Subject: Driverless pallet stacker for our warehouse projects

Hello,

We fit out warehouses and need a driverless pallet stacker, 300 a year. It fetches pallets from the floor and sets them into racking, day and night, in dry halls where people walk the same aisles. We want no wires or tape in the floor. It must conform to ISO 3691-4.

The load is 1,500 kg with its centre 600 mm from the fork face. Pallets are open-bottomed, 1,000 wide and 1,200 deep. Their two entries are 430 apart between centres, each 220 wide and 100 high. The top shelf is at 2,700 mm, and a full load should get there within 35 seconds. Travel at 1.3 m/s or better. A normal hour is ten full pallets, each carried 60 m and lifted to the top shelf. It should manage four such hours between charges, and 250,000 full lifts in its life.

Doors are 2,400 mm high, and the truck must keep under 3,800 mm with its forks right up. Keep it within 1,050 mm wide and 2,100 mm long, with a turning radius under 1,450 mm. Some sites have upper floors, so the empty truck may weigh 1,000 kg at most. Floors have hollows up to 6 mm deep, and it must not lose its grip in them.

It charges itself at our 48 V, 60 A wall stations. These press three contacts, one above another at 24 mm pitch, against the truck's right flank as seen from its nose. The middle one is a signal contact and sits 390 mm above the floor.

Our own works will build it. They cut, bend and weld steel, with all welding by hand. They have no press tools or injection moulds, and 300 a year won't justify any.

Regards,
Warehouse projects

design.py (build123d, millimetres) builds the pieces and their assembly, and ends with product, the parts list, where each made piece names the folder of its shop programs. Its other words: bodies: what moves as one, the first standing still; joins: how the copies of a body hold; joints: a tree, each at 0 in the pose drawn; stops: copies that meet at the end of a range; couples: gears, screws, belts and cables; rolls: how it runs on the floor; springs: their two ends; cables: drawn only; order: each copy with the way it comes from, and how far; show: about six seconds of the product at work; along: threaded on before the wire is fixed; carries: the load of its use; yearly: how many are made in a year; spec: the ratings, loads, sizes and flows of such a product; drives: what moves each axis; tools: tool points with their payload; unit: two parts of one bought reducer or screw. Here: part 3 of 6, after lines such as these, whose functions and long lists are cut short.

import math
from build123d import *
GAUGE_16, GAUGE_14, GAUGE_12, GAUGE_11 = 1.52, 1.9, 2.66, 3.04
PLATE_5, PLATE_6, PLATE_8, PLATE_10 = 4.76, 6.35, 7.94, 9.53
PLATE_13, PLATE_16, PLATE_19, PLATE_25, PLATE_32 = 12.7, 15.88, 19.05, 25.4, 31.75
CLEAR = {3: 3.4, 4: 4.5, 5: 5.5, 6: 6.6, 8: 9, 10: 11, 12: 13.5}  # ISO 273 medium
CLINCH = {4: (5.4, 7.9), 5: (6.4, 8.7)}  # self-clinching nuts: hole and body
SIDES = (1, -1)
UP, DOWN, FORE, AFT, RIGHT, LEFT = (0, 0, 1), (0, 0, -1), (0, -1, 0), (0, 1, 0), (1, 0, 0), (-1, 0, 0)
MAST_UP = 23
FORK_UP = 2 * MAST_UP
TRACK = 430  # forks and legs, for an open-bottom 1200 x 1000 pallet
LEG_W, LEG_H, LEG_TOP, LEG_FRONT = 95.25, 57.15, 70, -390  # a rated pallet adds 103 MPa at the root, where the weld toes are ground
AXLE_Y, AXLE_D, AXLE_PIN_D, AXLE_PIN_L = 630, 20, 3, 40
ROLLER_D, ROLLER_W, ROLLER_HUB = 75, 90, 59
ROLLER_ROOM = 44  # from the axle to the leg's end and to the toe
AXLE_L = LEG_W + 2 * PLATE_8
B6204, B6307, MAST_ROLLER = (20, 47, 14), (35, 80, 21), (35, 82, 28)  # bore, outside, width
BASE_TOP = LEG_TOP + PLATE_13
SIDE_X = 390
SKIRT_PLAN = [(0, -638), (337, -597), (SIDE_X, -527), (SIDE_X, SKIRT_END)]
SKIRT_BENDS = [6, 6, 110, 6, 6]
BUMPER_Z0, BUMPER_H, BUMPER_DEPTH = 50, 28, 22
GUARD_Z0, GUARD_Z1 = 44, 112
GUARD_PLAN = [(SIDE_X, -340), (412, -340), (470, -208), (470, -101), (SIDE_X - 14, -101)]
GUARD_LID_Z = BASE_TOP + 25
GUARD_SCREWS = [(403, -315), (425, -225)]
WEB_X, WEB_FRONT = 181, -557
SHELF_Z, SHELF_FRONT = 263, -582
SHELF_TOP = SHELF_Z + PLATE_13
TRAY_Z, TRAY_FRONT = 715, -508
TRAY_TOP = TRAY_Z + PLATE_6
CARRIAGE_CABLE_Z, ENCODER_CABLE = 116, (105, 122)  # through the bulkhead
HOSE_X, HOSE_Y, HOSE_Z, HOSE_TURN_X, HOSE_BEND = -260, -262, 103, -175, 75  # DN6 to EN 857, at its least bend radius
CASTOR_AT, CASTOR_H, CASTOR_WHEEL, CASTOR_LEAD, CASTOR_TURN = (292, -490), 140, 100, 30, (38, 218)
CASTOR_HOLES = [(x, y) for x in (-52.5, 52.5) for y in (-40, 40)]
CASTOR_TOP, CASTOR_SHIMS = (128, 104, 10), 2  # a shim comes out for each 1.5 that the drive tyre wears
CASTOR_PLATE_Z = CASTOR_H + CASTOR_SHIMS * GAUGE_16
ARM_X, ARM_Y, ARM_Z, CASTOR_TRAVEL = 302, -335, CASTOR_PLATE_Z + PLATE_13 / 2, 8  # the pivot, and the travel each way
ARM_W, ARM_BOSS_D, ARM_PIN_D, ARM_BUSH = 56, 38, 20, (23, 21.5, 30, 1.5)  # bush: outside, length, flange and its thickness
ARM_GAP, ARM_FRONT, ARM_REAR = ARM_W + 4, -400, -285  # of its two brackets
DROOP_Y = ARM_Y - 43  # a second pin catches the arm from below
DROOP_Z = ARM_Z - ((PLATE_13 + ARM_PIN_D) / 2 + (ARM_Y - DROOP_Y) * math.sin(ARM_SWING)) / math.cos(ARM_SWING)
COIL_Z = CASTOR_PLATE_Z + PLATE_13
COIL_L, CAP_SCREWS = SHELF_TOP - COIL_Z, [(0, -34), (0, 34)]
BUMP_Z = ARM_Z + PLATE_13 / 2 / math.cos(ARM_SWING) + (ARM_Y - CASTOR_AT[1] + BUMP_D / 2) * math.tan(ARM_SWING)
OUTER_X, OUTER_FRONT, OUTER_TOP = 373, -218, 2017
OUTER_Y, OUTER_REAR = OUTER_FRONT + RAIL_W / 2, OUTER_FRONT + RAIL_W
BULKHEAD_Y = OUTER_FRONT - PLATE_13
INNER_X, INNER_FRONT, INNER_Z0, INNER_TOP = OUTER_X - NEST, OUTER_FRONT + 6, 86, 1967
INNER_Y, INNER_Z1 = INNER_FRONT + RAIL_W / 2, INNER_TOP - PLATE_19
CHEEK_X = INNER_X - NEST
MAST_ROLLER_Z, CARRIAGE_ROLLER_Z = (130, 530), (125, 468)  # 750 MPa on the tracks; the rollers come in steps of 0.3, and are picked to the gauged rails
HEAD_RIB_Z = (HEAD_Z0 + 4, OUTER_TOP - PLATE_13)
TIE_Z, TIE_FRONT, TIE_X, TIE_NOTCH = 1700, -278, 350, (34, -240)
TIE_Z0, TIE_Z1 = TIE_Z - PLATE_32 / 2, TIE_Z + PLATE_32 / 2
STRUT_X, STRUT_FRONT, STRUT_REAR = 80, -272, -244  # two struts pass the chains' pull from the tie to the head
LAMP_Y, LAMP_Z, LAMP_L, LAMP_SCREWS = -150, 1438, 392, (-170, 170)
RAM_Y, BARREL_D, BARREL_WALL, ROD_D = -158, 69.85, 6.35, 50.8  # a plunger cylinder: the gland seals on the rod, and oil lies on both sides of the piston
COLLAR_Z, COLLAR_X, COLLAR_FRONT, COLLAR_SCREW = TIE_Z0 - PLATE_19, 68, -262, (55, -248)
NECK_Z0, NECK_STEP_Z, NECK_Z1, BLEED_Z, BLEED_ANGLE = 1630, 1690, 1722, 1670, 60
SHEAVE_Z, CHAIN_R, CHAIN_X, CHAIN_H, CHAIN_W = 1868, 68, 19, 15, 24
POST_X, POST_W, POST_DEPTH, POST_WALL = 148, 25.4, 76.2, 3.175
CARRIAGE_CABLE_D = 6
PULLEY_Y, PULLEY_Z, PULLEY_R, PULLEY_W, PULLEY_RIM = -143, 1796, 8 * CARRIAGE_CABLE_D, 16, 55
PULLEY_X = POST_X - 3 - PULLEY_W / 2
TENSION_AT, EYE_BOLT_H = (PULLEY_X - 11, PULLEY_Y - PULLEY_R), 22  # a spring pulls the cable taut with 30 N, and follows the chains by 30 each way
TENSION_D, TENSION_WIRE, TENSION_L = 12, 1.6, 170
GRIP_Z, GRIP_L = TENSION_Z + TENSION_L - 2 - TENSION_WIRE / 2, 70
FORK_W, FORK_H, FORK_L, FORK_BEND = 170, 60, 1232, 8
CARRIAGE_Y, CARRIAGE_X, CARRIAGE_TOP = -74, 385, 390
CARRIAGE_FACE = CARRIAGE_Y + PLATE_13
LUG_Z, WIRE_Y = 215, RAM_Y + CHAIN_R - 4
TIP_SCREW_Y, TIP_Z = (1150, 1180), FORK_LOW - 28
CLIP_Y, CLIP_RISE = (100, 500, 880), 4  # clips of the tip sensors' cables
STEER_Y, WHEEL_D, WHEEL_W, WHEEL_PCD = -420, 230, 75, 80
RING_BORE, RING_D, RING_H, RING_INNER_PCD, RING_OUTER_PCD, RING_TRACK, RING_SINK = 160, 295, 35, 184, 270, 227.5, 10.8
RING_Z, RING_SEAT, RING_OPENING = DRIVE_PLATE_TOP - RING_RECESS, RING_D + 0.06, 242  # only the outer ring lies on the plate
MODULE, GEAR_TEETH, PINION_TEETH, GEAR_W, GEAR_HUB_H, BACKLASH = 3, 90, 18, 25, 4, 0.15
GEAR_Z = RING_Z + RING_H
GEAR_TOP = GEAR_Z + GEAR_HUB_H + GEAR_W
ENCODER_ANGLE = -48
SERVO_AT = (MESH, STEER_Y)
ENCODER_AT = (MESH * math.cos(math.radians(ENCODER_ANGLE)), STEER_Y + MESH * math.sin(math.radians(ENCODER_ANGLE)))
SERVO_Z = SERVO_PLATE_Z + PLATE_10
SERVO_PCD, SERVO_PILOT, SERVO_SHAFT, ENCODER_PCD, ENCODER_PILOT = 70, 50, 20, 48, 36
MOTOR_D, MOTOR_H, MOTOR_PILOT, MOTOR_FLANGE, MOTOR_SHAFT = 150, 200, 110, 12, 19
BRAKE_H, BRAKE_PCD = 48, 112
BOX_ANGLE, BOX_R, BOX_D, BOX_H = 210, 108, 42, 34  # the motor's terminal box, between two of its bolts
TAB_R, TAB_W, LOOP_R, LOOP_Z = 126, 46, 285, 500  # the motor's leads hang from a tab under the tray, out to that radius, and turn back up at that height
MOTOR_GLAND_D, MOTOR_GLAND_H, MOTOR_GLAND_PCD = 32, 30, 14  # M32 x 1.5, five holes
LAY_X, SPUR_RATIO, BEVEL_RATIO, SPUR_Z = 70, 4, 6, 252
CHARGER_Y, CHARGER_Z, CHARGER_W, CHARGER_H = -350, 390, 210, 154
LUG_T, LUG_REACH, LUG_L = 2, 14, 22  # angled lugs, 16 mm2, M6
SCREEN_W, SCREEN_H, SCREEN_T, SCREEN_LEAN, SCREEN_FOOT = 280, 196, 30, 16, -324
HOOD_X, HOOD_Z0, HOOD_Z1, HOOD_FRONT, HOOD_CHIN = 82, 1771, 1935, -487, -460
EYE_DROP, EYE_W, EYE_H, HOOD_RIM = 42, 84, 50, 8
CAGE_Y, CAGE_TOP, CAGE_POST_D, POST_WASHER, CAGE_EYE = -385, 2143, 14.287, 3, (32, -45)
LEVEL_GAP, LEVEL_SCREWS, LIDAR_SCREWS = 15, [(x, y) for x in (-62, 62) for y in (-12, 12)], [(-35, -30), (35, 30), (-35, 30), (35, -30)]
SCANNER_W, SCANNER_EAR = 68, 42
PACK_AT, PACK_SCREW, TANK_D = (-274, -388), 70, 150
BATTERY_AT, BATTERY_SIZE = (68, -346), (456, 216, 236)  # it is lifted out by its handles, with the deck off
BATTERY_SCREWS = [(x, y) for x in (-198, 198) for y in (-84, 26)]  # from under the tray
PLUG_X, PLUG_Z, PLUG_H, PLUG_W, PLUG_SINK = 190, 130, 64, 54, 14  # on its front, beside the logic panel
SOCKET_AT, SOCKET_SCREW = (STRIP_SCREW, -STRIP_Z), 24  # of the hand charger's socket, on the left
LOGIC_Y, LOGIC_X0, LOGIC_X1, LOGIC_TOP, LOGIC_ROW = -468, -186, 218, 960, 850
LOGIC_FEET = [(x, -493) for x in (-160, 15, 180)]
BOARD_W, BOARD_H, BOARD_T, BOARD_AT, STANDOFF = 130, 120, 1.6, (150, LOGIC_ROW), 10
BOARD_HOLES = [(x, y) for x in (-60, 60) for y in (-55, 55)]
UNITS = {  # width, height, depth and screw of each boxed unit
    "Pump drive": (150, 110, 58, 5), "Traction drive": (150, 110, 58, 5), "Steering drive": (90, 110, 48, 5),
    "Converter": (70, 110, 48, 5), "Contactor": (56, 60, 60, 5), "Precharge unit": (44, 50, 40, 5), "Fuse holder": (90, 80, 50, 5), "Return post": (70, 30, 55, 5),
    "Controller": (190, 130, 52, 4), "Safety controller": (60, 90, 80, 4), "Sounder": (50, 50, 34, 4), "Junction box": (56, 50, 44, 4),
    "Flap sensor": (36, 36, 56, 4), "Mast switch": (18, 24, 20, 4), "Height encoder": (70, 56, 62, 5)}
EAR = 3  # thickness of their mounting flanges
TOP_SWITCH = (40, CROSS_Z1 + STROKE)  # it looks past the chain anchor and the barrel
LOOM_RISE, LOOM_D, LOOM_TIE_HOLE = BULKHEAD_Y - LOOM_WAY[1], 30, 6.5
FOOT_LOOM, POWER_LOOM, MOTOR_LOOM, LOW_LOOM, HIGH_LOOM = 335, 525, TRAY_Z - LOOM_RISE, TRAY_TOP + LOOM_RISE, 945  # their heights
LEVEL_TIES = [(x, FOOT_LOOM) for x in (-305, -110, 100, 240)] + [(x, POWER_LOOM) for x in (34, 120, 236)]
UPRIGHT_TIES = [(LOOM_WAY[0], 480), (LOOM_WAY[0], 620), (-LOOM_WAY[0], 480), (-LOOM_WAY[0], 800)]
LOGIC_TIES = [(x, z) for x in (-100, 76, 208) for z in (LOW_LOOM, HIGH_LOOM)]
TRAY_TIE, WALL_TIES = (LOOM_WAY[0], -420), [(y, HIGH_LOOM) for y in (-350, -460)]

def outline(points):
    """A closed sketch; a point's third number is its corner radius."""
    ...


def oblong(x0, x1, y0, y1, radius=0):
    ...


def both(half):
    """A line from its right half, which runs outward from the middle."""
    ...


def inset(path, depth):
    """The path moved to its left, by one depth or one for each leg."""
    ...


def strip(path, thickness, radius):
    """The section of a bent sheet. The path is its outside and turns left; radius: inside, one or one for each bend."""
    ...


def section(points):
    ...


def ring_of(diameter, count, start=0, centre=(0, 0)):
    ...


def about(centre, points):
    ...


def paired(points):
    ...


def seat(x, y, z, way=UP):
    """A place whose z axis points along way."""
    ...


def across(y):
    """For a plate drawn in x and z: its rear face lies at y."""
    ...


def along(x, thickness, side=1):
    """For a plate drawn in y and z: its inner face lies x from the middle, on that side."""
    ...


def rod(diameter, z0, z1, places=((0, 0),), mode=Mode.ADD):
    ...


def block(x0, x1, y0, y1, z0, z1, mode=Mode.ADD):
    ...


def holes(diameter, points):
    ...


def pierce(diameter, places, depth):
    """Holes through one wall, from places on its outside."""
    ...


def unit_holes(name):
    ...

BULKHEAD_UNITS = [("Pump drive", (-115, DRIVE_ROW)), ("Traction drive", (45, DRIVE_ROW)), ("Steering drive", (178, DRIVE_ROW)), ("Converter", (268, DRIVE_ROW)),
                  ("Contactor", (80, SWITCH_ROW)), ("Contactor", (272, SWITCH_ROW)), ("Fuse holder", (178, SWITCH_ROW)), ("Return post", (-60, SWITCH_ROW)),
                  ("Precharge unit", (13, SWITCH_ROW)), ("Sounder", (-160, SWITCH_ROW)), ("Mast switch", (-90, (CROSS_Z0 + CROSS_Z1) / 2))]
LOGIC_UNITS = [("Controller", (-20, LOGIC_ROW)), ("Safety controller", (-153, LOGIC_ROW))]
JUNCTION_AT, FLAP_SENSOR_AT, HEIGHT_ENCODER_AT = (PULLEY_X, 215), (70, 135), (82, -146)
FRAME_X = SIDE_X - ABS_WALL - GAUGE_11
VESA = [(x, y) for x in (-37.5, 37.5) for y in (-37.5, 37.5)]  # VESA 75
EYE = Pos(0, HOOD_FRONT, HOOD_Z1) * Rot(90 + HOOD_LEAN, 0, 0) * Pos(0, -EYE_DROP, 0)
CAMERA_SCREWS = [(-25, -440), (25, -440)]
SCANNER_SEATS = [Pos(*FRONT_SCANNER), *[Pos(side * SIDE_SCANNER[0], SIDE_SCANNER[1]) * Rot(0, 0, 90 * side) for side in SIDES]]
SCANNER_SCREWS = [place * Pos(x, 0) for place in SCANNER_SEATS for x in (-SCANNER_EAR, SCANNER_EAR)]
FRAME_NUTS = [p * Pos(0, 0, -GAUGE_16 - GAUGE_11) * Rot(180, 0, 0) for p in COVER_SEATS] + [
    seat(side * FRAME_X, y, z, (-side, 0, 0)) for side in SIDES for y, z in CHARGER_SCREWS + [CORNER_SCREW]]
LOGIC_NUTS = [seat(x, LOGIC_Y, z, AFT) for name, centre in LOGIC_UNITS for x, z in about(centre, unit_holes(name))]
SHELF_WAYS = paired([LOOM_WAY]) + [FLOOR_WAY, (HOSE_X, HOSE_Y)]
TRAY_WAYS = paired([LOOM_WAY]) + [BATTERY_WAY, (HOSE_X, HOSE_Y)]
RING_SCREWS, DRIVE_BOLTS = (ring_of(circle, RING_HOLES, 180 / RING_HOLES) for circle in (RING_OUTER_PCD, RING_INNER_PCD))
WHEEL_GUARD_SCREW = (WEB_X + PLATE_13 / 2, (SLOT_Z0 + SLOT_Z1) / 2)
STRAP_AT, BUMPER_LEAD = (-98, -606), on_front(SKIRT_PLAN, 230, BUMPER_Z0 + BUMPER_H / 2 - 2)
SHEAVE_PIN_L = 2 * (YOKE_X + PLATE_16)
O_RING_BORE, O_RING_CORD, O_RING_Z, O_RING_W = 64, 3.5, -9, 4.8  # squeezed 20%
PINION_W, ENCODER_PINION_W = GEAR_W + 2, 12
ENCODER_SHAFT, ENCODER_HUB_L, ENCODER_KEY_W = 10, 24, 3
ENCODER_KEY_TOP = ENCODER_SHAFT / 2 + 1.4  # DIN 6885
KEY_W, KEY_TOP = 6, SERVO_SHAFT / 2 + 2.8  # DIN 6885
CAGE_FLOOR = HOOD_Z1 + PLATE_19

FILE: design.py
# ================================================================ logic panel
def make_logic_panel():
    with BuildPart() as panel:
        path = [(LOGIC_Y - 38, TRAY_TOP), (LOGIC_Y, TRAY_TOP), (LOGIC_Y, LOGIC_TOP)]
        extrude(Plane.YZ.offset(LOGIC_X0) * strip(path, GAUGE_11, 4), LOGIC_X1 - LOGIC_X0)
        pierce(CLEAR[6], [seat(x, y, TRAY_TOP, DOWN) for x, y in LOGIC_FEET], GAUGE_11)
        pierce(CLINCH[4][0], LOGIC_NUTS, GAUGE_11)
        pierce(4.2, [seat(x, LOGIC_Y, z, AFT) for x, z in about(BOARD_AT, BOARD_HOLES)], GAUGE_11)
        pierce(LOOM_TIE_HOLE, [seat(x, LOGIC_Y, z, AFT) for x, z in LOGIC_TIES], GAUGE_11)
    return panel.part


def make_io_board():
    with BuildPart() as board:
        extrude(oblong(-BOARD_W / 2, BOARD_W / 2, -BOARD_H / 2, BOARD_H / 2), BOARD_T)
        holes(3.2, BOARD_HOLES)
    return board.part


# ================================================================ standard parts
def hex_socket(across_flats, top, depth):
    with BuildSketch(Plane.XY.offset(top)) as socket:
        RegularPolygon(across_flats / 2, 6, major_radius=False)
    extrude(socket.sketch, -depth, mode=Mode.SUBTRACT)


KEYS = {3: 2.5, 4: 3, 5: 4, 6: 5, 7: 5, 8: 6, 10: 8, 12: 10}


def make_cap_screw(size, length):
    head = {3: 5.5, 4: 7, 5: 8.5, 6: 10, 8: 13, 10: 16, 12: 18}[size] / 2
    with BuildPart() as screw:
        revolve(section([(0, -length), (size / 2, -length, 0.4), (size / 2, 0), (head, 0), (head, size, 0.08 * size), (0, size)]))
        hex_socket(KEYS[size], size, 0.55 * size)
    return screw.part


def make_button_screw(size, length):
    head, high = 0.95 * size, 0.55 * size
    with BuildPart() as screw:
        revolve(section([(0, -length), (size / 2, -length, 0.4), (size / 2, 0), (head, 0), (head, 0.15 * high), (0.8 * head, 0.6 * high), (0.42 * head, high), (0, high)]))
        hex_socket(KEYS[size - 1], high, 0.65 * high)
    return screw.part


def make_hex_bolt(size, length, across_flats, head):
    with BuildPart() as bolt:
        with BuildSketch():
            RegularPolygon(across_flats / 2, 6, major_radius=False)
        extrude(amount=head)
        revolve(section([(0, -length), (size / 2, -length, 0.4), (size / 2, 0), (0, 0)]))
    return bolt.part


def make_countersunk_screw(size, length):
    with BuildPart() as screw:
        revolve(section([(0, -length), (size / 2, -length, 0.4), (size / 2, -0.62 * size), (1.12 * size, 0), (0, 0)]))
        hex_socket(KEYS[size - 1], 0, 0.4 * size)
    return screw.part


def make_shoulder_screw():
    with BuildPart() as screw:
        revolve(section([(0, -11), (3, -11, 0.5), (3, 0), (4, 0), (4, 10), (6.5, 10), (6.5, 15.5, 0.5), (0, 15.5)]))
        hex_socket(4, 15.5, 3)
    return screw.part


def make_stud(size, length):
    with BuildPart() as stud:
        revolve(section([(0, 0), (size / 2, 0), (size / 2, length, 0.6), (0, length)]))
    return stud.part


def make_nut(size, across_flats, height):
    with BuildPart() as nut:
        with BuildSketch():
            RegularPolygon(across_flats / 2, 6, major_radius=False)
            Circle(size / 2, mode=Mode.SUBTRACT)
        extrude(amount=height)
    return nut.part


def make_sleeve(bore, outside, length):
    with BuildPart() as sleeve:
        rod(outside, 0, length)
        holes(bore, [(0, 0)])
    return sleeve.part


def make_lock_nut():
    with BuildPart() as nut:
        add(make_nut(5, 8, 4.7))
        revolve(section([(2.5, 4.7), (3.75, 4.7), (3.2, 6.2), (2.5, 6.2)]))
    return nut.part


def make_clinch_nut(size):
    shank, body = CLINCH[size]
    with BuildPart() as nut:
        revolve(section([(size / 2, -0.9), (shank / 2, -0.9), (shank / 2, 0), (body / 2, 0), (body / 2, 2), (size / 2, 2)]))
    return nut.part


def make_grommet(hole, length):
    r = hole / 2
    with BuildPart() as grommet:
        revolve(section([(r - 3, -length), (r + 0.3, -length, 0.4), (r + 0.3, 0), (r + 3, 0), (r + 3, 2.5, 1), (r - 3, 2.5)]))
    return grommet.part


def make_cable_gland():
    with BuildPart() as gland:
        add(make_nut(10, 19, 3.5))
        revolve(section([(5, -8), (8, -8), (8, 0), (7.6, 0), (7.6, 5.5), (10.6, 5.5), (10.6, 19), (7.6, 25), (5, 25)]))
    return gland.part


MOTOR_LEADS = ring_of(MOTOR_GLAND_PCD, 5, 90)


def make_motor_gland():
    with BuildPart() as gland:
        add(make_nut(10, 36, 6))
        rod(MOTOR_GLAND_D, -11, 0)
        revolve(section([(0, 0), (15, 0), (15, 11), (17.5, 11), (17.5, MOTOR_GLAND_H, 4), (0, MOTOR_GLAND_H)]))
        holes(7.1, MOTOR_LEADS)
    return gland.part


def make_loom_tie(adhesive=False):
    """A cable tie on a stand-off; the loom runs along x."""
    with BuildPart() as tie:
        if adhesive:
            block(-14, 14, -14, 14, 0, 2)
        else:
            fins = [p for z in (-4.5, -3, -1.5) for p in ((2, z - 1), (LOOM_TIE_HOLE / 2 + 0.02, z - 0.4), (LOOM_TIE_HOLE / 2 + 0.02, z), (2, z))]  # 7.5 across when free, and bent back by the hole
            revolve(section([(0, -5.5), *fins, (2, 0), (7, 0), (7, 2), (0, 2)]))
        block(-3.5, 3.5, -4, 4, 2, LOOM_RISE - LOOM_D / 2)
        rod(LOOM_D + 3, -2.4, 2.4, [seat(0, 0, LOOM_RISE, RIGHT)])
        rod(LOOM_D, -4, 4, [seat(0, 0, LOOM_RISE, RIGHT)], Mode.SUBTRACT)
    return tie.part


def make_cable_lug():
    with BuildPart() as lug:
        extrude(oblong(-LUG_REACH, 6.5, -6, 6, 3), LUG_T)
        rod(8.5, 0, LUG_L, [(-LUG_REACH, 0)])
        rod(5.5, 6, LUG_L, [(-LUG_REACH, 0)], Mode.SUBTRACT)
        holes(6.4, [(0, 0)])
    return lug.part


def make_cable_clip():
    with BuildPart() as clip:
        block(-8, 8, -6, 6, 0, 7.5)
        rod(5.1, -8, 8, [seat(0, 0, CLIP_RISE, RIGHT)], Mode.SUBTRACT)
        block(-8, 8, 0, 6, CLIP_RISE - 1.5, CLIP_RISE + 1.5, Mode.SUBTRACT)
    return clip.part


def make_circlip(groove, outside, thickness):
    with BuildPart() as clip:
        rod(outside, 0, thickness)
        holes(groove, [(0, 0)])
        block(0, outside, -groove / 14, groove / 14, 0, thickness, Mode.SUBTRACT)
    return clip.part


ARM_PIN_GRIP = ARM_GAP + 2 * PLATE_10 + 0.5


def make_castor_pin():
    r, grip = ARM_PIN_D / 2 - 0.02, ARM_PIN_GRIP
    with BuildPart() as pin:
        revolve(section([(0, -5), (15, -5, 1), (15, 0), (r, 0), (r, grip), (9.5, grip), (9.5, grip + 1.3), (r, grip + 1.3), (r, grip + 5, 1), (0, grip + 5)]))
    return pin.part


def make_castor_bush():
    outside, length, flange, thickness = ARM_BUSH
    bore = ARM_PIN_D / 2 + 0.02
    with BuildPart() as bush:
        revolve(section([(bore, thickness - length), (outside / 2, thickness - length, 0.4), (outside / 2, 0), (flange / 2, 0), (flange / 2, thickness), (bore, thickness)]))
    return bush.part


def make_o_ring():
    with BuildPart() as ring:
        Torus((O_RING_BORE + O_RING_CORD) / 2, O_RING_CORD / 2)
    return ring.part


def make_eye_bolt(size, height):
    wire, ring = 0.4 * size, 1.4 * size
    with BuildPart() as bolt:
        rod(size, -2 * size, 0)
        rod(2 * size, 0, height - 2 * ring)
        with Locations(seat(0, 0, height - ring - wire, RIGHT)):
            Torus(ring, wire)
    return bolt.part


def make_cable_spring():
    r = (TENSION_D - TENSION_WIRE) / 2
    with BuildPart() as spring:
        rod(TENSION_D, 2 * r - 3, TENSION_L - 2 * r + 3)
        holes(TENSION_D - 2 * TENSION_WIRE, [(0, 0)])
        with Locations(*[seat(0, 0, z, AFT) for z in (r, TENSION_L - r)]):
            Torus(r, TENSION_WIRE / 2)
    return spring.part


def make_cable_grip():
    offset = TENSION_AT[0] - PULLEY_X
    with BuildPart() as grip:
        rod(CARRIAGE_CABLE_D + 4, 22, GRIP_L)
        extrude(Plane.XZ * outline([(offset - 0.6, 11), (offset + 0.6, 11), (-3.4, 44), (-4.6, 44)]), 0.6, both=True)
        with Locations(seat(offset, 0, 6, RIGHT)):
            Torus(5, 1)
        holes(CARRIAGE_CABLE_D, [(0, 0)])
    return grip.part


def make_encoder_key():
    with BuildPart() as key:
        block(ENCODER_KEY_TOP - 0.2 - ENCODER_KEY_W, ENCODER_KEY_TOP - 0.2, -ENCODER_KEY_W / 2, ENCODER_KEY_W / 2, 12, 22)
    return key.part


def make_pinion_key():
    with BuildPart() as key:
        block(KEY_TOP - 0.2 - KEY_W, KEY_TOP - 0.2, -KEY_W / 2, KEY_W / 2, 2.5, 24.5)
    return key.part


def bearing_gap(size):
    bore, outside, width = size
    radius, ridge = bore / 2 + (outside - bore) * 0.16, min((outside - bore) / 8, width / 4)
    return [(radius, 0), (radius, width / 2 - ridge), (radius + ridge, width / 2), (radius, width / 2 + ridge), (radius, width)]


def make_inner_ring(size):
    with BuildPart() as ring:
        revolve(section([(size[0] / 2, size[2], 0.5), (size[0] / 2, 0, 0.5), *bearing_gap(size)]))
    return ring.part


def make_outer_ring(size):
    with BuildPart() as ring:
        revolve(section([(size[1] / 2, size[2], 0.8), (size[1] / 2, 0, 0.8), *[(r + 0.06, z) for r, z in bearing_gap(size)]]))
    return ring.part


def make_roller_hub():
    bore, deep = B6204[1] / 2 - 0.006, B6204[2]
    with BuildPart() as hub:
        revolve(section([(bore, 0, 0.5), (ROLLER_HUB / 2, 0), (ROLLER_HUB / 2, ROLLER_W), (bore, ROLLER_W, 0.5), (bore, ROLLER_W - deep), (bore - 3, ROLLER_W - deep), (bore - 3, deep), (bore, deep)]))
    return hub.part


def make_roller_tread():
    with BuildPart() as tread:
        revolve(section([(ROLLER_HUB / 2, 0), (ROLLER_D / 2, 0, 2), (ROLLER_D / 2, ROLLER_W, 2), (ROLLER_HUB / 2, ROLLER_W)]))
    return tread.part


def make_castor_top():
    w, d, t = CASTOR_TOP
    with BuildPart() as top:
        extrude(Plane.XY.offset(CASTOR_H) * oblong(-w / 2, w / 2, -d / 2, d / 2, 10), -t)
        rod(84, CASTOR_H - 22, CASTOR_H - 10)
        rod(60.1, CASTOR_H - 18.05, CASTOR_H - 7.95, mode=Mode.SUBTRACT)
        rod(44.1, CASTOR_H - 22, CASTOR_H - 18, mode=Mode.SUBTRACT)
        holes(CLEAR[10], CASTOR_HOLES)
    return top.part


def make_castor_fork():
    axle = CASTOR_WHEEL / 2
    with BuildPart() as fork:
        rod(60, CASTOR_H - 18, CASTOR_H - 8)
        rod(44, CASTOR_H - 24, CASTOR_H - 18)
        rod(80, CASTOR_H - 35, CASTOR_H - 23)
        extrude(Plane.YZ * outline([(34, CASTOR_H - 34), (-38, CASTOR_H - 34), (-CASTOR_LEAD - 24, axle - 22, 18), (-CASTOR_LEAD + 18, axle - 22, 18)]), 4.9, both=True)
        rod(20.1, -6, 6, [seat(0, -CASTOR_LEAD, axle, RIGHT)], Mode.SUBTRACT)
    return fork.part


def make_castor_wheels():
    r = CASTOR_WHEEL / 2
    half = [(10, 5), (r, 5, 3), (r, 36, 3), (r - 12, 36), (r - 14, 31), (16, 31), (16, 35), (0, 35)]
    with BuildPart() as wheels:
        revolve(section([(p[0], -p[1], *p[2:]) for p in half[::-1]] + half))
    return wheels.part


def make_chain_anchor():
    with BuildPart() as anchor:
        rod(12, -22, 42)
        extrude(Plane.YZ * outline([(-8, 42), (8, 42), (8, 75, 7), (-8, 75, 7)]), CHAIN_W / 2 - 1, both=True)
        for x in (-5.5, 5.5):  # the chain's last plates lie in these slots
            block(x - 2.2, x + 2.2, -9, 9, 56, 76, Mode.SUBTRACT)
        rod(5, -CHAIN_W / 2, CHAIN_W / 2, [seat(0, 0, 66, RIGHT)])
    return anchor.part


def make_hose_fitting():
    with BuildPart() as fitting:
        with BuildSketch():
            RegularPolygon(11, 6, major_radius=False)
        extrude(amount=9)
        rod(16, -14, 0)
        rod(18, 9, 34)
        holes(8, [(0, 0)])
    return fitting.part


ELBOW_OUT, ELBOW_DROP = HOSE_Y - PACK_AT[1] - 80, 42


def make_hose_elbow():
    with BuildPart() as elbow:
        with BuildSketch():
            RegularPolygon(11, 6, major_radius=False)
        extrude(amount=20)
        rod(16, -12, 0)
        rod(14, 20, ELBOW_OUT)
        block(-9.5, 9.5, -9.5, 9.5, ELBOW_OUT - 9.5, ELBOW_OUT + 9.5)
        rod(18, 0, ELBOW_DROP, [seat(0, 0, ELBOW_OUT, AFT)])
        rod(8, -12, ELBOW_OUT, mode=Mode.SUBTRACT)
        rod(8, -4, ELBOW_DROP, [seat(0, 0, ELBOW_OUT, AFT)], Mode.SUBTRACT)
    return elbow.part


def make_bumper():
    path = both(SKIRT_PLAN[:3] + [(SIDE_X, GUARD_PLAN[0][1] - 1)])
    radii = [r + PLATE_5 for r in SKIRT_BENDS]
    with BuildPart() as bumper:
        for z, high, depth in ((0, BUMPER_H, BUMPER_DEPTH - 7), (3, 9, BUMPER_DEPTH), (BUMPER_H - 12, 9, BUMPER_DEPTH)):
            extrude(Plane.XY.offset(BUMPER_Z0 + z) * strip(inset(path, -depth), depth, radii), high)
    return bumper.part


def make_earth_strap():
    with BuildPart() as strap:
        extrude(Plane.YZ * strip([(12, 0), (-10, 0), (-10, -LEG_TOP)], 2, 2), 5.5, both=True)
        holes(CLEAR[5], [(0, 2)])
    return strap.part


HUB = seat(0, 0, WHEEL_D / 2, RIGHT)
WHEEL_BOLTS = ring_of(WHEEL_PCD, 5)
SPUR_R = LAY_X / (1 + SPUR_RATIO)
INPUT_TOP, SHAFT_FLAT = 335, 8
BRAKE_ENCODER_SCREWS = [(-34, 0), (34, 0)]
BOX_AT, = ring_of(2 * BOX_R, 1, BOX_ANGLE)

def make_gearbox_case():
    with BuildPart() as case:
        rod(140, 42, 112, [HUB])
        block(42, 112, -45, 45, WHEEL_D / 2, 240)
        rod(204, 236, RING_Z)
        rod(126, 236, 278, [(LAY_X, 0)])
        rod(RING_BORE - 0.1, RING_Z, RING_Z + 8)
        rod(2 * SPUR_R * SPUR_RATIO + 4, SPUR_Z - 9, SPUR_Z + 9, [(LAY_X, 0)], Mode.SUBTRACT)
        rod(34, SPUR_Z - 10.1, SPUR_Z + 10.1, mode=Mode.SUBTRACT)
        rod(24.1, SPUR_Z, RING_Z + 8, mode=Mode.SUBTRACT)
        rod(24.1, 170, 272.1, [(LAY_X, 0)], Mode.SUBTRACT)
        rod(126, 49.9, 86, [HUB], Mode.SUBTRACT)
        rod(50.1, 40, 104.1, [HUB], Mode.SUBTRACT)
        rod(10, RING_Z - 20, RING_Z, DRIVE_BOLTS, Mode.SUBTRACT)
    return case.part


def make_gearbox_input():
    with BuildPart() as shaft:
        rod(2 * SPUR_R - 0.2, SPUR_Z - 10, SPUR_Z + 10)
        rod(24, SPUR_Z, RING_Z + 9)
        rod(32, RING_Z + 8.1, INPUT_TOP)
        rod(MOTOR_SHAFT + 0.04, INPUT_TOP - 20, INPUT_TOP, mode=Mode.SUBTRACT)
        block(SHAFT_FLAT + 0.02, 12, -6, 6, INPUT_TOP - 20, INPUT_TOP)
    return shaft.part


def make_gearbox_layshaft():
    z = WHEEL_D / 2
    with BuildPart() as shaft:
        revolve(section([(0, z + 45), (45 / BEVEL_RATIO, z + 45), (60 / BEVEL_RATIO, z + 60), (60 / BEVEL_RATIO, z + 64), (12, z + 64), (12, SPUR_Z - 8),
                         (SPUR_R * SPUR_RATIO - 0.1, SPUR_Z - 8), (SPUR_R * SPUR_RATIO - 0.1, SPUR_Z + 8), (12, SPUR_Z + 8), (12, 272), (0, 272)]))
    return shaft.part


def make_gearbox_hub():
    crown = lambda r: (r, LAY_X - r / BEVEL_RATIO - 0.2)
    with BuildPart() as hub:
        revolve(section([(0, -6), (25, -6, 1), (25, 8), (54, 8), (54, 24), (25, 24), (25, 50), (60, 50), crown(60), crown(45), (45, 58), (25, 58), (25, 104), (0, 104)]))
        rod(10, 8, 24, WHEEL_BOLTS, Mode.SUBTRACT)
    return hub.part


def make_wheel_centre():
    r, half = WHEEL_D / 2 - 20, WHEEL_W / 2
    with BuildPart() as centre:
        revolve(section([(25.05, -4), (r - 10, -4), (r - 8, -half), (r, -half), (r, half), (r - 8, half), (r - 10, 8), (25.05, 8)]))
        holes(CLEAR[10], WHEEL_BOLTS)
    return centre.part


def make_wheel_tyre():
    r, half = WHEEL_D / 2, WHEEL_W / 2
    with BuildPart() as tyre:
        revolve(section([(r - 20, -half), (r, -half, 4), (r, half, 4), (r - 20, half)]))
    return tyre.part


def ring_track(gap):
    r, middle = RING_TRACK / 2 + gap, RING_H / 2
    return [(r, 0), (r, middle - 9), (r + 9, middle), (r, middle + 9), (r, RING_H)]


def make_slewing_outer():
    with BuildPart() as ring:
        revolve(section([(RING_D / 2, RING_H, 1.5), (RING_D / 2, 0, 1.5), *ring_track(0.06)]))
        with Locations(*[(x, y, RING_H) for x, y in RING_SCREWS]):
            CounterBoreHole(CLEAR[10] / 2, 8.75, RING_SINK)
    return ring.part


def make_slewing_inner():
    with BuildPart() as ring:
        revolve(section([(RING_BORE / 2, RING_H, 1.5), (RING_BORE / 2, 0, 1.5), *ring_track(0)]))
        holes(CLEAR[10], DRIVE_BOLTS)
    return ring.part


def make_traction_motor():
    with BuildPart() as motor:
        rod(204, 0, MOTOR_FLANGE)
        rod(MOTOR_PILOT - 0.05, -6, 0)
        rod(MOTOR_D, 0, MOTOR_H)
        for z in range(40, MOTOR_H - 20, 16):  # cooling ribs
            rod(MOTOR_D + 8, z, z + 5)
        with Locations(Rot(0, 0, BOX_ANGLE)):  # terminal box; its gland points down
            block(MOTOR_D / 2 - 5, BOX_R, -15, 15, MOTOR_H - BOX_H, MOTOR_H)
        rod(BOX_D, MOTOR_H - BOX_H, MOTOR_H, [BOX_AT])
        rod(MOTOR_GLAND_D, MOTOR_H - BOX_H, MOTOR_H - 4, [BOX_AT], Mode.SUBTRACT)
        rod(82, 29.9, MOTOR_H - 29.9, mode=Mode.SUBTRACT)
        holes(MOTOR_SHAFT + 0.1, [(0, 0)])
        holes(CLEAR[10], DRIVE_BOLTS)
        rod(6, MOTOR_H - 16, MOTOR_H, ring_of(BRAKE_PCD, 3, 90), Mode.SUBTRACT)
    return motor.part


def make_traction_rotor():
    low, top = INPUT_TOP - 19 - GEAR_TOP, MOTOR_H + BRAKE_H + 12
    with BuildPart() as rotor:
        rod(MOTOR_SHAFT, low, top)
        rod(80, 30, MOTOR_H - 30)
        block(SHAFT_FLAT, 12, -10, 10, low, low + 22, Mode.SUBTRACT)
        block(SHAFT_FLAT, 12, -10, 10, MOTOR_H + 1, top, Mode.SUBTRACT)
    return rotor.part


def make_brake():
    with BuildPart() as brake:
        rod(128, 0, BRAKE_H)
        block(60, 76, -9, 9, 22, 38)  # hand release, for pushing a dead truck
        rod(8, 38, 78, [(71, 0)])
        rod(98, 5.9, 15.1, mode=Mode.SUBTRACT)
        holes(36, [(0, 0)])
        holes(CLEAR[6], ring_of(BRAKE_PCD, 3, 90))
        rod(4, BRAKE_H - 10, BRAKE_H, BRAKE_ENCODER_SCREWS, Mode.SUBTRACT)
    return brake.part


def make_brake_disc():
    with BuildPart() as disc:
        rod(96, 6, 15)
        rod(34, 2, 22)
        holes(MOTOR_SHAFT + 0.04, [(0, 0)])
        block(SHAFT_FLAT + 0.02, 12, -6, 6, 2, 22)
    return disc.part


def make_traction_encoder():
    with BuildPart() as encoder:
        extrude(oblong(-40, 40, -10, 10, 6), EAR)
        rod(56, 0, 28)
        rod(MOTOR_SHAFT + 1, 0, 14, mode=Mode.SUBTRACT)
        holes(CLEAR[4], BRAKE_ENCODER_SCREWS)
    return encoder.part


SERVO_H, PINION_Z, ENCODER_PINION_Z, ENCODER_H = 215, GEAR_Z + GEAR_HUB_H - 1, GEAR_TOP - 13, 46


def make_steering_servo():
    with BuildPart() as servo:
        rod(SERVO_PILOT, -5, 0)
        rod(82, 0, 80)  # two planetary stages
        extrude(Plane.XY.offset(80) * oblong(-40, 40, -40, 40, 8), 18)
        extrude(Plane.XY.offset(98) * oblong(-30, 30, -30, 30, 6), 92)
        rod(56, 190, SERVO_H)  # encoder
        rod(26.1, -5, 20, mode=Mode.SUBTRACT)
        rod(44.1, 9.95, 30.05, mode=Mode.SUBTRACT)
        rod(6, 0, 14, ring_of(SERVO_PCD, 4, 45), Mode.SUBTRACT)
    return servo.part


def make_servo_shaft():
    """Drawn from the pinion's underside."""
    face = SERVO_Z - PINION_Z
    with BuildPart() as shaft:
        revolve(section([(0, 0.5), (SERVO_SHAFT / 2 - 0.005, 0.5, 0.5), (SERVO_SHAFT / 2 - 0.005, PINION_W), (13, PINION_W), (13, face + 10), (22, face + 10), (22, face + 30), (0, face + 30)]))
        block(KEY_TOP - 0.2 - KEY_W, 12, -KEY_W / 2, KEY_W / 2, 2.5, 24.5, Mode.SUBTRACT)
        rod(6, 0, 17, mode=Mode.SUBTRACT)
    return shaft.part


def make_steering_encoder():
    with BuildPart() as encoder:
        rod(ENCODER_PILOT, -5, 0)
        rod(58, 0, ENCODER_H)
        rod(14.1, -5, 8, mode=Mode.SUBTRACT)
        rod(24.1, 5.95, 16.05, mode=Mode.SUBTRACT)
        rod(4, 0, 9, ring_of(ENCODER_PCD, 3), Mode.SUBTRACT)
    return encoder.part


def make_encoder_shaft():
    """The end washer seats on its end, so the screw is tight on steel; the pinion has 0.1 of play up to the shoulder."""
    face, shoulder = SERVO_Z - ENCODER_PINION_Z, ENCODER_HUB_L + 0.1
    with BuildPart() as shaft:
        revolve(section([(0, 0), (ENCODER_SHAFT / 2 - 0.01, 0, 0.4), (ENCODER_SHAFT / 2 - 0.01, shoulder), (7, shoulder), (7, face + 6), (12, face + 6), (12, face + 16), (0, face + 16)]))
        add(make_encoder_key(), mode=Mode.SUBTRACT)
        rod(4, 0, 11, mode=Mode.SUBTRACT)
    return shaft.part


# ================================================================ power pack, battery and electrics
PACK_SCREWS = ring_of(2 * PACK_SCREW * math.sqrt(2), 4, 45)
PACK_MOTOR_SCREWS, TANK_SCREWS = ring_of(146, 4, 45), ring_of(132, 2)
MANIFOLD_H, PACK_MOTOR_H, PACK_PORT, VALVE_X = 70, 195, HOSE_X - PACK_AT[0], 25


def make_pack_manifold():
    with BuildPart() as manifold:
        extrude(oblong(-85, 85, -85, 85, 8), 12)
        extrude(oblong(-60, 60, -60, 60, 3), MANIFOLD_H)
        rod(22, 0, 20, [seat(PACK_PORT, 60, 52, AFT)])  # pressure port, M16 x 1.5
        rod(16, -14, 0, [seat(PACK_PORT, 80, 52, AFT)], Mode.SUBTRACT)
        valves = [seat(side * VALVE_X, -60, 36, FORE) for side in SIDES]
        rod(38, 0, 66, valves)  # coils of the blocking valve and the lowering valve, which lie in series
        rod(20, 66, 80, valves)  # their knobs lower the load by hand
        rod(20, 0, 26, [seat(-60, -30, 40, LEFT)])  # relief valve
        holes(CLEAR[6], PACK_SCREWS)
        holes(CLEAR[5], TANK_SCREWS)
        rod(6, MANIFOLD_H - 14, MANIFOLD_H, PACK_MOTOR_SCREWS, Mode.SUBTRACT)
    return manifold.part


def make_pack_tank():
    with BuildPart() as tank:
        rod(TANK_D, -330, 0)
        fillet(tank.edges().group_by(Axis.Z)[0], 20)
        rod(5, -12, 0, TANK_SCREWS, Mode.SUBTRACT)
    return tank.part


def make_pack_motor():
    with BuildPart() as motor:
        rod(120, MANIFOLD_H, MANIFOLD_H + PACK_MOTOR_H)
        fillet(motor.edges().group_by(Axis.Z)[-1], 12)
        block(-30, 30, 50, 84, 150, 215)  # terminals
        extrude(Plane.XY.offset(MANIFOLD_H) * oblong(-60, 60, -60, 60, 3), 10)
        holes(CLEAR[6], PACK_MOTOR_SCREWS)
    return motor.part


def make_battery():
    w, d, h = BATTERY_SIZE
    with BuildPart() as battery:
        extrude(oblong(-w / 2, w / 2, -d / 2, d / 2, 8), h)
        for x in (-130, 130):  # sunk handles
            block(x - 50, x + 50, -20, 20, h - 20, h, Mode.SUBTRACT)
        block(PLUG_X - PLUG_W / 2, PLUG_X + PLUG_W / 2, -d / 2, PLUG_SINK - d / 2, PLUG_Z - 13, PLUG_Z + 13, Mode.SUBTRACT)  # socket
        rod(8, 0, 14, BATTERY_SCREWS, Mode.SUBTRACT)
    return battery.part


def make_battery_plug():
    """Pulled straight forward by its handle, it isolates the battery."""
    with BuildPart() as plug:
        block(-PLUG_W / 2 - 0.02, PLUG_W / 2 + 0.02, -13.02, 13.02, -PLUG_SINK, 0)
        extrude(oblong(-PLUG_W / 2 - 3, PLUG_W / 2 + 3, -PLUG_H / 2, 16, 4), 62)
        extrude(Plane.YZ * oblong(-54, 54, 52, 102, 12), 8, both=True)
        extrude(Plane.YZ * oblong(-44, 44, 62, 92, 6), 8, both=True, mode=Mode.SUBTRACT)
    return plug.part


def make_charging_socket():
    with BuildPart() as socket:
        extrude(oblong(-SOCKET_SCREW - 7, SOCKET_SCREW + 7, -19, 19, 8), 4)
        rod(24, -26, 0)
        rod(34, 4, 20)  # screw cap
        holes(CLEAR[4], paired([(SOCKET_SCREW, 0)]))
    return socket.part


def make_unit(name):
    """A boxed unit on its mounting flange, which lies on z = 0."""
    width, height, depth, size = UNITS[name]
    reach_x, reach_y = (max(max(abs(p[k]) for p in unit_holes(name)) + size, half) for k, half in enumerate((width / 2, height / 2)))
    with BuildPart() as unit:
        extrude(oblong(-reach_x, reach_x, -reach_y, reach_y, 2), EAR)
        extrude(oblong(-width / 2, width / 2, -height / 2, height / 2, 3), depth)
        if "drive" in name or name in ("Converter", "Controller"):  # cooling fins, and a row of plugs
            with Locations((0, -14, depth)):
                with GridLocations(10, 0, width // 10 - 1, 1):
                    Box(5, height - 44, 16, mode=Mode.SUBTRACT)
            with Locations((0, height / 2 - 22, depth)):
                with GridLocations(24, 0, width // 26, 1):
                    Box(18, 8, 10, mode=Mode.SUBTRACT)
        elif name == "Height encoder":  # the wire's outlet
            block(-6, 6, 0, WIRE_Y - HEIGHT_ENCODER_AT[1] + 5, depth - 14, depth)
        else:
            rod(0.6 * min(width, height), depth - 1.5, depth, mode=Mode.SUBTRACT)
        holes(CLEAR[size], unit_holes(name))
    return unit.part


def make_scanner():
    half = SCANNER_W / 2
    with BuildPart() as scanner:
        extrude(oblong(-SCANNER_EAR - 6, SCANNER_EAR + 6, -10, 10, 5), 4)
        extrude(oblong(-half, half, -half, half, 14), 44)
        revolve(section([(0, 44), (half - 7, 44), (half - 2, 72), (half - 1, 72), (half - 1, 79, 2), (0, 79)]))
        holes(CLEAR[4], [(-SCANNER_EAR, 0), (SCANNER_EAR, 0)])
    return scanner.part


def make_tip_sensor():
    with BuildPart() as sensor:
        extrude(oblong(-32, 32, -9, 9, 3), -26)
        rod(10, 0, 2, [(-6, 0), (6, 0)])
        rod(4, -10, 0, [(-26, 0), (26, 0)], Mode.SUBTRACT)
    return sensor.part


def make_antenna():
    with BuildPart() as antenna:
        extrude(oblong(-22, 22, -35, 35, 5), 7)
    return antenna.part


def make_screw_cap():
    with BuildPart() as cap:
        revolve(section([(5.5, 0), (13, 0), (13, 4.5, 1), (0, 4.5), (0, 3.2), (5.5, 3.2)]))
    return cap.part


# ================================================================ what the operator sees
LIDAR_BODY, LIDAR_WINDOW = 52, 58


def make_lidar():
    with BuildPart() as lidar:
        extrude(oblong(-50, 50, -44, 44, 12), 28)
        extrude(oblong(-46, 46, -42, 42, 24), LIDAR_BODY)
        rod(16, 0, 10, [seat(0, 44, 14, AFT)])
        rod(4, 0, 9, LIDAR_SCREWS, Mode.SUBTRACT)
    return lidar.part


def make_lidar_window():
    with BuildPart() as window:
        revolve(section([(0, LIDAR_BODY), (39, LIDAR_BODY), (34, LIDAR_BODY + LIDAR_WINDOW), (0, LIDAR_BODY + LIDAR_WINDOW)]))
    return window.part


def make_lidar_cap():
    z = LIDAR_BODY + LIDAR_WINDOW
    with BuildPart() as cap:
        revolve(section([(0, z), (38, z), (38, z + 5), (22, z + 11), (0, z + 12)]))
    return cap.part


def eye(gap):
    return oblong(gap - EYE_W / 2, EYE_W / 2 - gap, gap - EYE_H / 2, EYE_H / 2 - gap, EYE_H / 2 - 1 - gap)


def make_camera():
    top = HOOD_Z1 - GAUGE_14 - PLATE_6
    with BuildPart() as camera:
        block(-42, 42, -468, -425, 1868, top)
        extrude(Plane(EYE).offset(-2) * eye(2), -22)
        rod(4, top - 10, top, CAMERA_SCREWS, Mode.SUBTRACT)
    return camera.part


def make_camera_glass():
    with BuildPart() as glass:
        extrude(Plane(EYE).offset(-2) * eye(6), 1.5)
    return glass.part


LAMP_SEAT = 10


def make_lamp():
    with BuildPart() as lamp:
        extrude(oblong(-22, 22, -LAMP_L / 2, LAMP_L / 2, 14), 19)
        fillet(lamp.edges().group_by(Axis.Z)[-1], 10)
        rod(13, -GAUGE_14, 0)  # its lead leaves through this boss
        with Locations(*[(0, y, 19) for y in LAMP_SCREWS]):
            CounterBoreHole(CLEAR[4] / 2, 4.2, 19 - LAMP_SEAT)
    return lamp.part


def screen_glass(room=0):
    return Plane.XY.offset(SCREEN_T - 2) * oblong(-109 - room, 109 + room, -84 - room, 52 + room)  # 10.1 inch, 16:10


def make_screen():
    with BuildPart() as screen:
        extrude(oblong(-SCREEN_W / 2, SCREEN_W / 2, -SCREEN_H / 2, SCREEN_H / 2, 9), SCREEN_T)
        fillet(screen.edges().group_by(Axis.Z)[-1], 5)
        extrude(screen_glass(1.2), 2, mode=Mode.SUBTRACT)
        rod(4, 0, 9, VESA, Mode.SUBTRACT)
    return screen.part


def make_screen_glass():
    with BuildPart() as glass:
        extrude(screen_glass(), 1.6)
    return glass.part


CONTROL_DEPTH, BEZEL_H = 38, 12


def make_control_body():
    with BuildPart() as body:
        revolve(section([(0, -CONTROL_DEPTH), (10, -CONTROL_DEPTH, 1), (10, -14), (11, -14), (11, 0), (14.75, 0), (14.75, BEZEL_H, 1.5), (0, BEZEL_H)]))
    return body.part


def make_stop_head():
    with BuildPart() as head:
        rod(18, BEZEL_H, 20)
        rod(40, 19, 39)
        fillet(head.edges().group_by(Axis.Z)[-1], 8)
    return head.part


def make_button_cap():
    with BuildPart() as cap:
        rod(24, BEZEL_H, 25)
        fillet(cap.edges().group_by(Axis.Z)[-1], 3)
    return cap.part


def make_selector_knob():
    with BuildPart() as knob:
        rod(24, BEZEL_H, 17)
        extrude(Plane.XY.offset(17) * oblong(-4, 4, -12, 12, 3), 12)
    return knob.part


def make_key():
    with BuildPart() as key:
        rod(18, BEZEL_H, 14)
        extrude(Plane.XZ * outline(both([(4, 14), (4, 18), (11, 22, 3), (11, 36, 6)])), 1.2, both=True)
    return key.part


# ================================================================ where each copy goes
MAST, CARRIAGE, DRIVE, CAGE = Pos(0, 0, MAST_UP), Pos(0, 0, FORK_UP), Pos(0, STEER_Y, 0), Pos(0, CAGE_Y, 0)
FLIP, QUARTER = Rot(180, 0, 0), Rot(0, 0, 90)
LEG_X = [side * TRACK / 2 for side in SIDES]
AXLES = [seat(x, AXLE_Y, ROLLER_D / 2, RIGHT) for x in LEG_X]
CASTORS = [Pos(side * CASTOR_AT[0], CASTOR_AT[1]) for side in SIDES]
ARMS = [seat(side * ARM_X, ARM_Y, ARM_Z, (side, 0, 0)) for side in SIDES]
ARM_PINS = [seat(side * (ARM_X - ARM_GAP / 2 - PLATE_10), y, z, (side, 0, 0)) for side in SIDES for y, z in ((ARM_Y, ARM_Z), (DROOP_Y, DROOP_Z))]
NECK = Pos(0, RAM_Y, NECK_Z1)
SWIVELS = [place * Rot(0, 0, turn) for place, turn in zip(CASTORS, CASTOR_TURN)]
STUBS = [MAST * seat(side * INNER_X, OUTER_Y, z, (side, 0, 0)) for side in SIDES for z in MAST_ROLLER_Z]
STUBS += [CARRIAGE * seat(side * CHEEK_X, INNER_Y, z, (side, 0, 0)) for side in SIDES for z in CARRIAGE_ROLLER_Z]
SHEAVE = MAST * seat(0, RAM_Y, SHEAVE_Z, RIGHT)
SHEAVE_PIN = MAST * Pos(-SHEAVE_PIN_L / 2, RAM_Y, SHEAVE_Z) * Rot(90, -90, 0)
PULLEY = MAST * seat(POST_X, PULLEY_Y, PULLEY_Z, LEFT)
ANCHORS = [Pos(side * CHAIN_X, RAM_Y - CHAIN_R, COLLAR_Z) for side in SIDES] + [CARRIAGE * Pos(side * CHAIN_X, RAM_Y + CHAIN_R, LUG_Z) for side in SIDES]
TIPS = [CARRIAGE * Pos(x, FORK_L, TIP_Z) for x in LEG_X]
PINION = Pos(*SERVO_AT, PINION_Z) * Rot(0, 0, 180 / PINION_TEETH)
ENCODER_PINION = Pos(*ENCODER_AT, ENCODER_PINION_Z) * Rot(0, 0, ENCODER_ANGLE + 180 / PINION_TEETH)
MOTOR = DRIVE * Pos(0, 0, GEAR_TOP)
LOOP = DRIVE * Rot(0, 0, BOX_ANGLE)  # its x axis runs out from the steering axis, in the plane of the motor leads' loop
TAB, BOX_Z = LOOP * seat(TAB_R, 0, MOTOR_LOOM, RIGHT), GEAR_TOP + MOTOR_H - BOX_H
PACK, BATTERY = Pos(*PACK_AT, TRAY_TOP), Pos(*BATTERY_AT, TRAY_TOP)
CHARGER = seat(SIDE_X, CHARGER_Y, CHARGER_Z, RIGHT)
BLANK = Location(Plane((-SIDE_X - PLATE_5, CHARGER_Y, CHARGER_Z), x_dir=AFT, z_dir=RIGHT))
SOCKET = BLANK * Pos(*SOCKET_AT) * FLIP
PLUG = BATTERY * seat(PLUG_X, -BATTERY_SIZE[1] / 2, PLUG_Z, FORE)
ELBOW = PACK * seat(PACK_PORT, 80, 52, AFT)
LOGIC_FACE = LOGIC_Y - GAUGE_11
LOOM_Y = LOGIC_FACE - LOOM_RISE
BOARD = seat(BOARD_AT[0], LOGIC_Y - STANDOFF, BOARD_AT[1], FORE)
LEVEL_Z = CAGE_FLOOR + PLATE_6 + LEVEL_GAP
LIDAR = CAGE * Pos(0, 0, LEVEL_Z + PLATE_10)
SWITCH_TAB_Y = TIE_FRONT + 4 + PLATE_5
FORK_FLANGE_X = (TRACK - FORK_W) / 2 + PLATE_6
UNIT_SEATS = [(name, seat(x, BULKHEAD_Y, z, FORE)) for name, (x, z) in BULKHEAD_UNITS] + [(name, seat(x, LOGIC_FACE, z, FORE)) for name, (x, z) in LOGIC_UNITS] + [
    ("Mast switch", seat(TOP_SWITCH[0], SWITCH_TAB_Y - PLATE_5, TOP_SWITCH[1], FORE)),
    ("Junction box", CARRIAGE * seat(JUNCTION_AT[0], CARRIAGE_Y, JUNCTION_AT[1], FORE)),
    ("Flap sensor", CARRIAGE * seat(FLAP_SENSOR_AT[0], CARRIAGE_FACE, FLAP_SENSOR_AT[1], AFT)),
    ("Height encoder", Pos(*HEIGHT_ENCODER_AT, BASE_TOP))]


def on(place, points, z=0, turn=Location()):
    return [place * Pos(x, y, z) * turn for x, y in points]


def flanks(x, points, inward=False):
    """Places on both sides of the truck, x from its middle, facing out or in."""
    return [seat(side * x, y, z, (-side if inward else side, 0, 0)) for side in SIDES for y, z in points]


def unit_screws(*names, only=slice(None)):
    return [p for name, place in [u for u in UNIT_SEATS if u[0] in names][only] for p in on(place, unit_holes(name), EAR)]


HERE = Location()
PLACES = {
    "Leg": [seat(x, LEG_FRONT, LEG_TOP - LEG_H / 2, AFT) for x in LEG_X],
    "Leg toe": [seat(x, AXLE_Y + ROLLER_ROOM, LEG_TOP - LEG_H / 2, AFT) for x in LEG_X],
    "Leg cheek": [Pos(x, 0, 0) * along(LEG_W / 2, PLATE_8, side) for x in LEG_X for side in SIDES],
    "Foot beam": [seat((LEG_W - TRACK) / 2, RAM_Y, LEG_TOP - LEG_H / 2, RIGHT)],
    "Base plate": [Pos(0, 0, LEG_TOP)],
    "Bulkhead": [across(OUTER_FRONT)],
    "Web": [along(WEB_X, PLATE_13, side) for side in SIDES],
    "Castor plate": [Pos(0, 0, CASTOR_PLATE_Z), Pos(0, 0, CASTOR_PLATE_Z + PLATE_13) * Rot(0, 180, 0)],
    "Castor boss": [p * Pos(0, 0, -ARM_W / 2) for p in ARMS], "Castor bush": [p * turn * Pos(0, 0, ARM_W / 2) for p in ARMS for turn in (HERE, FLIP)],
    "Castor bracket": [Pos(x * ARM_X, 0) * along(ARM_GAP / 2, PLATE_10, side) for x in SIDES for side in SIDES], "Castor pin": ARM_PINS, "Castor circlip": [p * Pos(0, 0, ARM_PIN_GRIP + 0.05) for p in ARM_PINS],
    "Castor spring": [p * Pos(0, 0, COIL_Z) for p in CASTORS], "Castor stop": [p * Pos(0, 0, BUMP_Z) for p in CASTORS], "Spring cap": [p * Pos(0, 0, SHELF_TOP) for p in CASTORS],
    "Castor stop screw": [p * Pos(0, 0, SHELF_TOP + PLATE_10) for p in CASTORS], "Spring cap screw": [s for p in CASTORS for s in on(p, CAP_SCREWS, SHELF_TOP + PLATE_10)],
    "Drive shelf": [Pos(0, 0, SHELF_Z)],
    "Battery tray": [Pos(0, 0, TRAY_Z)], "Cable tab": [TAB], "Gland nut": [TAB * FLIP],
    "Motor gland": [TAB * Pos(0, 0, PLATE_5), LOOP * Location(Plane((BOX_R, 0, BOX_Z), x_dir=FORE, z_dir=DOWN))],
    "Loom tie": on(across(BULKHEAD_Y), LEVEL_TIES) + on(across(BULKHEAD_Y), UPRIGHT_TIES, 0, QUARTER) + on(across(LOGIC_FACE), LOGIC_TIES)
    + [Pos(*TRAY_TIE, TRAY_TOP) * QUARTER, LOOP * Pos(0, 0, TRAY_Z) * FLIP],
    "Wall tie": flanks(FRAME_X, WALL_TIES, True),
    "Skirt": [HERE], "Skirt rail": [HERE], "Body frame": [HERE], "Frame nut": FRAME_NUTS,
    "Slot cover": [across(WEB_FRONT + PLATE_5), across(WEB_FRONT) * Rot(0, 180, 0)],
    "Wheel guard": [across(WEB_FRONT)], "Wheel guard screw": on(across(WEB_FRONT), paired([WHEEL_GUARD_SCREW]), GAUGE_14),
    "Shelf grommet": on(HERE, SHELF_WAYS, SHELF_TOP), "Tray grommet": on(HERE, TRAY_WAYS, TRAY_TOP),
    "Cable gland": on(across(BULKHEAD_Y), [(PULLEY_X, CARRIAGE_CABLE_Z)]),
    "Cable clip": flanks(SIDE_X - PLATE_5, [(-222, 120)], True) + [CARRIAGE * p for p in flanks(FORK_FLANGE_X, [(y, TIP_Z) for y in CLIP_Y])],
    "Guard wall": [Pos(0, 0, GUARD_Z0), Pos(0, 0, GUARD_Z1) * Rot(0, 180, 0)],
    "Guard lid": [Pos(0, 0, GUARD_LID_Z), Pos(0, 0, GUARD_LID_Z + GAUGE_11) * Rot(0, 180, 0)],
    "Lid spacer": on(HERE, paired(GUARD_SCREWS), BASE_TOP),
    "Lid screw": on(HERE, paired(GUARD_SCREWS), GUARD_LID_Z + GAUGE_11),
    "Scanner": [p * Pos(0, 0, BASE_TOP) for p in SCANNER_SEATS],
    "Scanner screw": [p * Pos(0, 0, BASE_TOP + 4) for p in SCANNER_SCREWS],
    "Bumper": [HERE],
    "Earth strap": [Pos(STRAP_AT[0], STRAP_AT[1] - 2, LEG_TOP)],
    "Strap screw": [seat(*STRAP_AT, LEG_TOP - 2, DOWN)],
    # load rollers and castors
    "Load axle": [seat(side * (TRACK - AXLE_L) / 2, AXLE_Y, ROLLER_D / 2, (side, 0, 0)) for side in SIDES],
    "Axle sleeve": [p * Pos(0, 0, B6204[2] - ROLLER_W / 2) for p in AXLES],
    "Axle ring": [p * turn * Pos(0, 0, ROLLER_W / 2) for p in AXLES for turn in (HERE, FLIP)],
    "Roller hub": [p * Pos(0, 0, -ROLLER_W / 2) for p in AXLES],
    "Roller bearing inner": [p * turn * Pos(0, 0, ROLLER_W / 2 - B6204[2]) for p in AXLES for turn in (HERE, FLIP)],
    "Axle pin": on(HERE, paired([((TRACK + LEG_W + PLATE_8) / 2, AXLE_Y)]), (ROLLER_D - AXLE_PIN_L) / 2),
    "Castor top": CASTORS,
    "Castor fork": SWIVELS,
    "Castor wheels": [p * seat(0, -CASTOR_LEAD, CASTOR_WHEEL / 2, RIGHT) for p in SWIVELS],
    "Castor shim": [p * Pos(0, 0, CASTOR_H + k * GAUGE_16) for p in CASTORS for k in range(CASTOR_SHIMS)],
    "Castor screw": [s for p in CASTORS for s in on(p, CASTOR_HOLES, CASTOR_H - CASTOR_TOP[2], FLIP)],
    # outer mast
    "Outer rail right": [Pos(OUTER_X, OUTER_Y, BASE_TOP) * Rot(0, 0, 90)],
    "Outer rail left": [Pos(-OUTER_X, OUTER_Y, BASE_TOP) * Rot(0, 0, -90)],
    "Head": [HERE],
    "Head rib": [Pos(0, 0, z) for z in HEAD_RIB_Z],
    "Cross tie": [Pos(0, 0, TIE_Z0)],
    "Tie strut": [along(STRUT_X, PLATE_16, side) for side in SIDES],
    "Switch tab": [across(SWITCH_TAB_Y)],
    "Tie washer": on(HERE, paired([COLLAR_SCREW]), COLLAR_Z, FLIP),
    "Tie screw": on(HERE, paired([COLLAR_SCREW]), COLLAR_Z - 4, FLIP),
    # inner mast
    "Inner rail right": [MAST * Pos(INNER_X, INNER_Y, INNER_Z0) * Rot(0, 0, 90)],
